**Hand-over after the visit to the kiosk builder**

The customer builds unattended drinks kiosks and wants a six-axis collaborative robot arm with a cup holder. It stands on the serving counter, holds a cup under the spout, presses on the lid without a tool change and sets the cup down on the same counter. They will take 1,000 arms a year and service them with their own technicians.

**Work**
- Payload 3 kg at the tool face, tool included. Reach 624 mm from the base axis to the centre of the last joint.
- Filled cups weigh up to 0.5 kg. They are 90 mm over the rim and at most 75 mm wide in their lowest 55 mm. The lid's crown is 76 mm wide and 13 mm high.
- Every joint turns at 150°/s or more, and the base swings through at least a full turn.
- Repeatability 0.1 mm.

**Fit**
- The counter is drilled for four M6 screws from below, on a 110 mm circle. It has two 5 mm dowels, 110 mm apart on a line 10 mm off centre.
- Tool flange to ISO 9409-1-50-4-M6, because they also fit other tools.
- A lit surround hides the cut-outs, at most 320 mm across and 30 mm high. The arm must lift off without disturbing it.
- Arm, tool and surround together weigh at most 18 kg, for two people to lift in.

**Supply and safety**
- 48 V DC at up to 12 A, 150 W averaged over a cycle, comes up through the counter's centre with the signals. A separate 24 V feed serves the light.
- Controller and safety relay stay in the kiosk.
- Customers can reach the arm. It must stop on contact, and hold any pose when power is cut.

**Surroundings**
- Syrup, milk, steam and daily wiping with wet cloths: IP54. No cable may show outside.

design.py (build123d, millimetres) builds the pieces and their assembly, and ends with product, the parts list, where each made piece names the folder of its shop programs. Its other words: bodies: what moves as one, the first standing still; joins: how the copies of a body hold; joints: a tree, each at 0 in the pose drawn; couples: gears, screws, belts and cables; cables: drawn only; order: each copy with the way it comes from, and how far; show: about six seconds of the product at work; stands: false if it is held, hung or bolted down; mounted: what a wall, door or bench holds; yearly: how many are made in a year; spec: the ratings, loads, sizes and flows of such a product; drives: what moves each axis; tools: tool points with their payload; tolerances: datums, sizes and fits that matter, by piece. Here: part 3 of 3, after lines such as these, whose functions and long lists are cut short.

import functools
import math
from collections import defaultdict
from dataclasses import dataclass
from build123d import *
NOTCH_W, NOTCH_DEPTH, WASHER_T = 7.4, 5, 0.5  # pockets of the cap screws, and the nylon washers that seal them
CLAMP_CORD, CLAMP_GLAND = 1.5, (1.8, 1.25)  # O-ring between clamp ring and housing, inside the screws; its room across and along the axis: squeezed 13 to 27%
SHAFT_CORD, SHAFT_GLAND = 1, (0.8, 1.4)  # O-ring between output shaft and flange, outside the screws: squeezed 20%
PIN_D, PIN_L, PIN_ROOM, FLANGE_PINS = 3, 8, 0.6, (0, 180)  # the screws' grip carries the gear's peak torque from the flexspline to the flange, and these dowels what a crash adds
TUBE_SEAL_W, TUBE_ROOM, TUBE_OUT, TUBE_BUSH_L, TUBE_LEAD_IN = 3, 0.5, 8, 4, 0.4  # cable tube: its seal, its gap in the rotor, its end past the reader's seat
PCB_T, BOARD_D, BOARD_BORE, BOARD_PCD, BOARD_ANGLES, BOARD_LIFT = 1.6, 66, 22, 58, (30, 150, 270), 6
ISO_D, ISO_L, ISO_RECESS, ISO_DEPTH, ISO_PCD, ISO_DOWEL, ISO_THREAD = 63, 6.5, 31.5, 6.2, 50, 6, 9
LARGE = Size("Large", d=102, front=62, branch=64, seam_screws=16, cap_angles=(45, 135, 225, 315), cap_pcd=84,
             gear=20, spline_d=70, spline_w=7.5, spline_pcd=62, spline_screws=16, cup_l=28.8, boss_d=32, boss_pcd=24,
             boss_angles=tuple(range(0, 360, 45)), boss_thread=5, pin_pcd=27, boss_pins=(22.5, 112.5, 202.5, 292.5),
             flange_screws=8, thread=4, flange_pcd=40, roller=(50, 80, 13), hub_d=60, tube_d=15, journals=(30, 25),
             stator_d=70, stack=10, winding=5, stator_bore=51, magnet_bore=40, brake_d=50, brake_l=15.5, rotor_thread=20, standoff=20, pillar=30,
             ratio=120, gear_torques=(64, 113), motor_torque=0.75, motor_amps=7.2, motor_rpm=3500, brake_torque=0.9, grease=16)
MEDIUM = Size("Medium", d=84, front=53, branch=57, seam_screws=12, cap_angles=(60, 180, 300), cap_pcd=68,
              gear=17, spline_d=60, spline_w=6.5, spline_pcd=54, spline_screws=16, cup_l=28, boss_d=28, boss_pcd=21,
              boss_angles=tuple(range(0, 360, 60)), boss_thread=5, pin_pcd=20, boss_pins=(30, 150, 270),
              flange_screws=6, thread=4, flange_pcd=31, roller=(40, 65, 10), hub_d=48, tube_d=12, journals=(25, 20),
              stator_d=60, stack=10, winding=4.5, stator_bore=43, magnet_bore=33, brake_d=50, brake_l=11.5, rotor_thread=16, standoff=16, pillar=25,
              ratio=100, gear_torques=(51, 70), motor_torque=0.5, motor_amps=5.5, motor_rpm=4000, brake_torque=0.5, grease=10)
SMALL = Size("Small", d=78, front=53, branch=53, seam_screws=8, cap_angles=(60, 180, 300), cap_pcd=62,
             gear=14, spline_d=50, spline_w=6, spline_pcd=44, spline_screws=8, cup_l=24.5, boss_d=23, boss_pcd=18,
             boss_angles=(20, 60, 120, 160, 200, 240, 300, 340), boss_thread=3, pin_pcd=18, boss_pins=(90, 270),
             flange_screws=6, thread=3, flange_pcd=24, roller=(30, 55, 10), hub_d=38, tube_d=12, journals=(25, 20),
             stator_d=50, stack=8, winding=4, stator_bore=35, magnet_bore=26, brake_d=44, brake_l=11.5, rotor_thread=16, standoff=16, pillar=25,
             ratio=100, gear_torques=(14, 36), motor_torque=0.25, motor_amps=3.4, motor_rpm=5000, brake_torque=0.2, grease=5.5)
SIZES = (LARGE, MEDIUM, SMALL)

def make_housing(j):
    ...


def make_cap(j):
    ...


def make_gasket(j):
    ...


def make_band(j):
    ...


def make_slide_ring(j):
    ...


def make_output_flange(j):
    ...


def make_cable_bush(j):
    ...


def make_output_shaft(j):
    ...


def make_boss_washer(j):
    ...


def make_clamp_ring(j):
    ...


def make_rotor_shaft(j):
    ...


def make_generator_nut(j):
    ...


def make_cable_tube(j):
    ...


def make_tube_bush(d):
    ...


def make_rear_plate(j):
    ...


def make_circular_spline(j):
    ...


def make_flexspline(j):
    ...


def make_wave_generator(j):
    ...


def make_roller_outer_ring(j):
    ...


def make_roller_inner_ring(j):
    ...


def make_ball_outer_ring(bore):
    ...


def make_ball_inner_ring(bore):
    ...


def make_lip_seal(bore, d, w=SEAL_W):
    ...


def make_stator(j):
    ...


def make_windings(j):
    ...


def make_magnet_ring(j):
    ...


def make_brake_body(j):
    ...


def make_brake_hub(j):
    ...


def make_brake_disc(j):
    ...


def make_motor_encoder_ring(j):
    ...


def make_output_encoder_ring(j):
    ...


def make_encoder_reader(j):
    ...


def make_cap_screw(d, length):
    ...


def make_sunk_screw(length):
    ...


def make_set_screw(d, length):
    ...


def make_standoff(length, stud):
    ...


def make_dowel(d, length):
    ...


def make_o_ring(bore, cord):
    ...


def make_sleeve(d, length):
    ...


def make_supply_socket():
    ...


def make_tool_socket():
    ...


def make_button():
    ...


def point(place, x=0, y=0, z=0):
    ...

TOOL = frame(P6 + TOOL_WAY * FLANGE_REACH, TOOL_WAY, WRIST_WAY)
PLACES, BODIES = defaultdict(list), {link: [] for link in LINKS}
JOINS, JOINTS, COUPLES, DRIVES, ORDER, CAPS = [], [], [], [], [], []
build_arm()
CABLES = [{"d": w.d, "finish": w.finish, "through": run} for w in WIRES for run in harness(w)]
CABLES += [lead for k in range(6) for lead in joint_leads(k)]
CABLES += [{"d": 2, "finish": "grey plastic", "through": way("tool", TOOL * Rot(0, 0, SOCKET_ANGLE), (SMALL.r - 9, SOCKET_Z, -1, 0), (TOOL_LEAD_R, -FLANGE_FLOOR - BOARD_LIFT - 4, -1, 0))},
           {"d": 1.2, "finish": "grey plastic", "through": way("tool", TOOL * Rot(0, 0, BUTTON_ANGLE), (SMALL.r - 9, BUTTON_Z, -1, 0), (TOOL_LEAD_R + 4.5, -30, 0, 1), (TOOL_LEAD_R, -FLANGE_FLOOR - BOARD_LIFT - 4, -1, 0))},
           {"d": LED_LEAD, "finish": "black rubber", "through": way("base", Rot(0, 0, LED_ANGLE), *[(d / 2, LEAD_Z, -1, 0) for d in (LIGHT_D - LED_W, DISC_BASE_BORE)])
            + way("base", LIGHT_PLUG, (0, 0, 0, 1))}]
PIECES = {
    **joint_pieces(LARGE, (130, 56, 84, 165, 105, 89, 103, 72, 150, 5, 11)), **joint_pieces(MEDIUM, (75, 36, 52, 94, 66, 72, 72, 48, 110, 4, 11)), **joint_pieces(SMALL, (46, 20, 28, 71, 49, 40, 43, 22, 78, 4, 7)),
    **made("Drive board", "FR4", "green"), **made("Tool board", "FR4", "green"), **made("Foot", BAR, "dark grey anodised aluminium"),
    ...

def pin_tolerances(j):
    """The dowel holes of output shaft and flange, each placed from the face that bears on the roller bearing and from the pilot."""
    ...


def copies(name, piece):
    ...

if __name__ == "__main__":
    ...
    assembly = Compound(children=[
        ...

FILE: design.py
        *copies("Large windings", make_windings(LARGE)),  # Large windings
        *copies("Large magnet ring", make_magnet_ring(LARGE)),  # Large magnet ring
        *copies("Large brake", make_brake_body(LARGE)),  # Large brake
        *copies("Large brake hub", make_brake_hub(LARGE)),  # Large brake hub
        *copies("Large brake disc", make_brake_disc(LARGE)),  # Large brake disc
        *copies("Large motor encoder ring", make_motor_encoder_ring(LARGE)),  # Large motor encoder ring
        *copies("Large output encoder ring", make_output_encoder_ring(LARGE)),  # Large output encoder ring
        *copies("Large encoder reader", make_encoder_reader(LARGE)),  # Large encoder reader
        *copies("Large output seal", make_lip_seal(LARGE.hub_d, LARGE.hub_d + 10)),  # Large output seal
        *copies("Large clamp O-ring", make_o_ring(LARGE.roller[1], CLAMP_CORD)),  # Large clamp O-ring
        *copies("Large shaft O-ring", make_o_ring(LARGE.roller[0], SHAFT_CORD)),  # Large shaft O-ring
        *copies("Medium housing", make_housing(MEDIUM)),  # Medium housing
        *copies("Medium cap", make_cap(MEDIUM)),  # Medium cap
        *copies("Medium cap gasket", make_gasket(MEDIUM)),  # Medium cap gasket
        *copies("Medium band", make_band(MEDIUM)),  # Medium band
        *copies("Medium slide ring", make_slide_ring(MEDIUM)),  # Medium slide ring
        *copies("Medium output flange", make_output_flange(MEDIUM)),  # Medium output flange
        *copies("Medium output shaft", make_output_shaft(MEDIUM)),  # Medium output shaft
        *copies("Medium boss washer", make_boss_washer(MEDIUM)),  # Medium boss washer
        *copies("Medium clamp ring", make_clamp_ring(MEDIUM)),  # Medium clamp ring
        *copies("Medium rotor shaft", make_rotor_shaft(MEDIUM)),  # Medium rotor shaft
        *copies("Medium cable tube", make_cable_tube(MEDIUM)),  # Medium cable tube
        *copies("Medium cable bush", make_cable_bush(MEDIUM)),  # Medium cable bush
        *copies("Medium rear plate", make_rear_plate(MEDIUM)),  # Medium rear plate
        *copies("Medium circular spline", make_circular_spline(MEDIUM)),  # Medium circular spline
        *copies("Medium flexspline", make_flexspline(MEDIUM)),  # Medium flexspline
        *copies("Medium wave generator", make_wave_generator(MEDIUM)),  # Medium wave generator
        *copies("Medium roller bearing outer ring", make_roller_outer_ring(MEDIUM)),  # Medium roller bearing outer ring
        *copies("Medium roller bearing inner ring", make_roller_inner_ring(MEDIUM)),  # Medium roller bearing inner ring
        *copies("Medium stator", make_stator(MEDIUM)),  # Medium stator
        *copies("Medium windings", make_windings(MEDIUM)),  # Medium windings
        *copies("Medium magnet ring", make_magnet_ring(MEDIUM)),  # Medium magnet ring
        *copies("Medium brake", make_brake_body(MEDIUM)),  # Medium brake
        *copies("Medium brake hub", make_brake_hub(MEDIUM)),  # Medium brake hub
        *copies("Medium brake disc", make_brake_disc(MEDIUM)),  # Medium brake disc
        *copies("Medium motor encoder ring", make_motor_encoder_ring(MEDIUM)),  # Medium motor encoder ring
        *copies("Medium output encoder ring", make_output_encoder_ring(MEDIUM)),  # Medium output encoder ring
        *copies("Medium encoder reader", make_encoder_reader(MEDIUM)),  # Medium encoder reader
        *copies("Medium output seal", make_lip_seal(MEDIUM.hub_d, MEDIUM.hub_d + 10)),  # Medium output seal
        *copies("Medium clamp O-ring", make_o_ring(MEDIUM.roller[1], CLAMP_CORD)),  # Medium clamp O-ring
        *copies("Medium shaft O-ring", make_o_ring(MEDIUM.roller[0], SHAFT_CORD)),  # Medium shaft O-ring
        *copies("Small housing", make_housing(SMALL)),  # Small housing
        *copies("Small cap", make_cap(SMALL)),  # Small cap
        *copies("Small cap gasket", make_gasket(SMALL)),  # Small cap gasket
        *copies("Small band", make_band(SMALL)),  # Small band
        *copies("Small slide ring", make_slide_ring(SMALL)),  # Small slide ring
        *copies("Small output flange", make_output_flange(SMALL)),  # Small output flange
        *copies("Small output shaft", make_output_shaft(SMALL)),  # Small output shaft
        *copies("Small boss washer", make_boss_washer(SMALL)),  # Small boss washer
        *copies("Small clamp ring", make_clamp_ring(SMALL)),  # Small clamp ring
        *copies("Small rotor shaft", make_rotor_shaft(SMALL)),  # Small rotor shaft
        *copies("Small cable tube", make_cable_tube(SMALL)),  # Small cable tube
        *copies("Small cable bush", make_cable_bush(SMALL)),  # Small cable bush
        *copies("Small rear plate", make_rear_plate(SMALL)),  # Small rear plate
        *copies("Small circular spline", make_circular_spline(SMALL)),  # Small circular spline
        *copies("Small flexspline", make_flexspline(SMALL)),  # Small flexspline
        *copies("Small wave generator", make_wave_generator(SMALL)),  # Small wave generator
        *copies("Small roller bearing outer ring", make_roller_outer_ring(SMALL)),  # Small roller bearing outer ring
        *copies("Small roller bearing inner ring", make_roller_inner_ring(SMALL)),  # Small roller bearing inner ring
        *copies("Small stator", make_stator(SMALL)),  # Small stator
        *copies("Small windings", make_windings(SMALL)),  # Small windings
        *copies("Small magnet ring", make_magnet_ring(SMALL)),  # Small magnet ring
        *copies("Small brake", make_brake_body(SMALL)),  # Small brake
        *copies("Small brake hub", make_brake_hub(SMALL)),  # Small brake hub
        *copies("Small brake disc", make_brake_disc(SMALL)),  # Small brake disc
        *copies("Small motor encoder ring", make_motor_encoder_ring(SMALL)),  # Small motor encoder ring
        *copies("Small output encoder ring", make_output_encoder_ring(SMALL)),  # Small output encoder ring
        *copies("Small encoder reader", make_encoder_reader(SMALL)),  # Small encoder reader
        *copies("Small output seal", make_lip_seal(SMALL.hub_d, SMALL.hub_d + 10)),  # Small output seal
        *copies("Small clamp O-ring", make_o_ring(SMALL.roller[1], CLAMP_CORD)),  # Small clamp O-ring
        *copies("Small shaft O-ring", make_o_ring(SMALL.roller[0], SHAFT_CORD)),  # Small shaft O-ring
        *copies("Bearing 12 outer ring", make_ball_outer_ring(12)),  # Bearing 12 outer ring
        *copies("Bearing 12 inner ring", make_ball_inner_ring(12)),  # Bearing 12 inner ring
        *copies("Bearing 15 outer ring", make_ball_outer_ring(15)),  # Bearing 15 outer ring
        *copies("Bearing 15 inner ring", make_ball_inner_ring(15)),  # Bearing 15 inner ring
        *copies("Bearing 20 outer ring", make_ball_outer_ring(20)),  # Bearing 20 outer ring
        *copies("Bearing 20 inner ring", make_ball_inner_ring(20)),  # Bearing 20 inner ring
        *copies("Bearing 25 outer ring", make_ball_outer_ring(25)),  # Bearing 25 outer ring
        *copies("Bearing 25 inner ring", make_ball_inner_ring(25)),  # Bearing 25 inner ring
        *copies("Bearing 30 outer ring", make_ball_outer_ring(30)),  # Bearing 30 outer ring
        *copies("Bearing 30 inner ring", make_ball_inner_ring(30)),  # Bearing 30 inner ring
        *copies("Rotor seal 25", make_lip_seal(SMALL.journals[0], SMALL.rotor_seal_d)),  # Rotor seal 25
        *copies("Rotor seal 30", make_lip_seal(LARGE.journals[0], LARGE.rotor_seal_d)),  # Rotor seal 30
        *copies("Generator nut 12", make_generator_nut(SMALL)),  # Generator nut 12
        *copies("Generator nut 15", make_generator_nut(LARGE)),  # Generator nut 15
        *copies("Tube seal 12", make_lip_seal(SMALL.tube_d, SMALL.tube_seal_d, TUBE_SEAL_W)),  # Tube seal 12
        *copies("Tube seal 15", make_lip_seal(LARGE.tube_d, LARGE.tube_seal_d, TUBE_SEAL_W)),  # Tube seal 15
        *copies("Tube bush 12", make_tube_bush(SMALL.tube_d)),  # Tube bush 12
        *copies("Tube bush 15", make_tube_bush(LARGE.tube_d)),  # Tube bush 15
        *copies("Cap pillar 25", make_standoff(25, 10)),  # Cap pillar 25
        *copies("Cap pillar 30", make_standoff(30, 10)),  # Cap pillar 30
        *copies("Board pillar 16", make_standoff(16, 4)),  # Board pillar 16
        *copies("Board pillar 20", make_standoff(20, 4)),  # Board pillar 20
        *copies("Board spacer", make_standoff(BOARD_LIFT, 5)),  # Board spacer
        *copies("Screw M2.5x16", make_cap_screw(2.5, 16)),  # Screw M2.5x16
        *copies("Screw M2.5x20", make_cap_screw(2.5, 20)),  # Screw M2.5x20
        *copies("Screw M3x5", make_cap_screw(3, 5)),  # Screw M3x5
        *copies("Screw M3x8", make_cap_screw(3, 8)),  # Screw M3x8
        *copies("Screw M3x12", make_cap_screw(3, 12)),  # Screw M3x12
        *copies("Screw M3x16", make_cap_screw(3, 16)),  # Screw M3x16
        *copies("Screw M4x10", make_cap_screw(4, 10)),  # Screw M4x10
        *copies("Screw M4x16", make_cap_screw(4, 16)),  # Screw M4x16
        *copies("Screw M5x10", make_cap_screw(5, 10)),  # Screw M5x10
        *copies("Screw M6x16", make_cap_screw(6, 16)),  # Screw M6x16
        *copies("Sunk screw M3x8", make_sunk_screw(8)),  # Sunk screw M3x8
        *copies("Sunk screw M3x10", make_sunk_screw(10)),  # Sunk screw M3x10
        *copies("Sunk screw M3x16", make_sunk_screw(16)),  # Sunk screw M3x16
        *copies("Set screw M2x3", make_set_screw(2, 3)),  # Set screw M2x3
        *copies("Dowel", make_dowel(ISO_DOWEL, 16)),  # Dowel
        *copies("Drive pin", make_dowel(PIN_D, PIN_L)),  # Drive pin
        *copies("Seam pin", make_dowel(PIN_D, PIN_L)),  # Seam pin
        *copies("Cap washer", make_sleeve(7, WASHER_T)),  # Cap washer
        *copies("Press spacer", make_sleeve(6, NOTCH_DEPTH)),  # Press spacer
        *copies("Supply socket", make_supply_socket()),  # Supply socket
        *copies("Tool socket", make_tool_socket()),  # Tool socket
        *copies("Teach button", make_button()),  # Teach button
    ])

product = {
    "name": "Six-axis collaborative arm with cup holder",
    "yearly": 1000,
    "pieces": PIECES,
    "bodies": BODIES,
    "joins": JOINS,
    "tolerances": {name: bands for j in SIZES for name, bands in pin_tolerances(j).items()},
    "joints": JOINTS,
    "couples": COUPLES,
    "drives": DRIVES,
    "tools": [{"on": "Tool flange-1", "at": point(TOOL), "payload_kg": 3}],  # the cup holder's 0.7 kg are a part of it
    # Power, 48 V, which the controller keeps to 12 A: kiosk supply, through its fuse and stop contactor -> Supply socket -> three red and three black wires of AWG 20, each in a contact
    #   of its own (4 A of 6.5), board to board, J1 to J6 -> Tool board, behind a 1.5 A fuse. The kiosk's braking chopper (53 V) lies on the arm's side of the contactor,
    #   and each board has a suppressor diode.
    # Signal cable, along the same way: CAN FD pair, LOGIC and ENABLE. LOGIC, 48 V 0.1 A, is not cut by a stop: it feeds controllers and encoders, which go on counting turns.
    #   ENABLE, 48 V 0.7 A from the kiosk's safety relay, is the only supply of the brake coils and the gate drivers. The stop button opens both relay and contactor:
    #   the bridges go dead and the brakes close, whatever the controllers do and whatever the motors feed back. On each board the loss of ENABLE opens a second switch
    #   in the coil's return, so the coil's current dies in its Zener diode; a diode keeps it out of the gate driver's converter.
    # Motors: three phases from each Drive board's bridge, plug J7, two leads and contacts of 6.5 A a phase. Currents are amplitudes; 48 V gives a phase 27.7 V.
    #   J1, J2: 0.104 N m/A, 3810 rpm unloaded (190 deg/s), 3500 rpm at the rated 7.2 A (5.1 A rms); the drive's limit of 12.9 A gives the gear's peak of 113 N m.
    #   J3: 0.091 N m/A, 4370 rpm unloaded (262 deg/s), 5.5 A rated, limit 11 A. Wrist: 0.074 N m/A, 5400 rpm unloaded (324 deg/s), 3.4 A rated, limit 7 A.
    # Heat: each winding's thermistor -> plug J10, grey pair, and one beside each bridge; the drive stops at 120 C in the winding or 100 C on the board.
    # Brakes: 48 V 0.1 A from ENABLE, through a 0.25 A fuse and each Drive board's switch, plug J8, red pair. Encoders: 3.3 V 0.1 A, plug J9, flat cable.
    # 24 V, 1 A: Tool board -> Tool socket, with RS485. Teach button -> an input of the Tool board. Light: 24 V 0.2 A from the kiosk, by the Light plug under the disc.
    "cables": CABLES,
    "order": ORDER,
    "show": [{"light": True, "seconds": 0.1},
             {"move": {"J1": -185, "J2": 10, "J3": -15, "J4": -5}, "seconds": 1.7},
             {"move": {"J1": -105, "J2": 55, "J3": -25, "J4": 30, "J5": 20}, "seconds": 0.8},
             {"move": {"J1": -70, "J2": 67, "J3": -29, "J4": 38, "J5": 0}, "seconds": 1.2},
             {"move": {"J2": 76.9, "J3": -16.1, "J4": 60.8}, "seconds": 0.6},
             {"move": {"J1": -70.4, "J2": 68.1, "J3": -2, "J4": 66.1}, "seconds": 0.3},
             {"move": {"J1": -70.8, "J2": 59.2, "J3": 10.7, "J4": 69.9}, "seconds": 0.3},
             {"move": {"J1": 175, "J2": 15, "J3": -10, "J4": 95, "J6": 90}, "seconds": 2.3},
             {"move": {"J1": 0, "J2": 0, "J3": 0, "J4": 0, "J5": 0, "J6": 0}, "seconds": 1.6}],
    "stands": False,
    # Four M6 screws from under the counter and two dowels hold the foot, and an unbroken ring of foam tape holds and seals the disc; they are left out
    "mounted": ["Foot-1", "Disc base-1"],
    "spec": {"grams": 15500, "volts": 48, "watts": 150, "ip": 54, "mates": [["Tool flange-1", "PCD 50"], ["Foot-1", "PCD 110"]]},
}
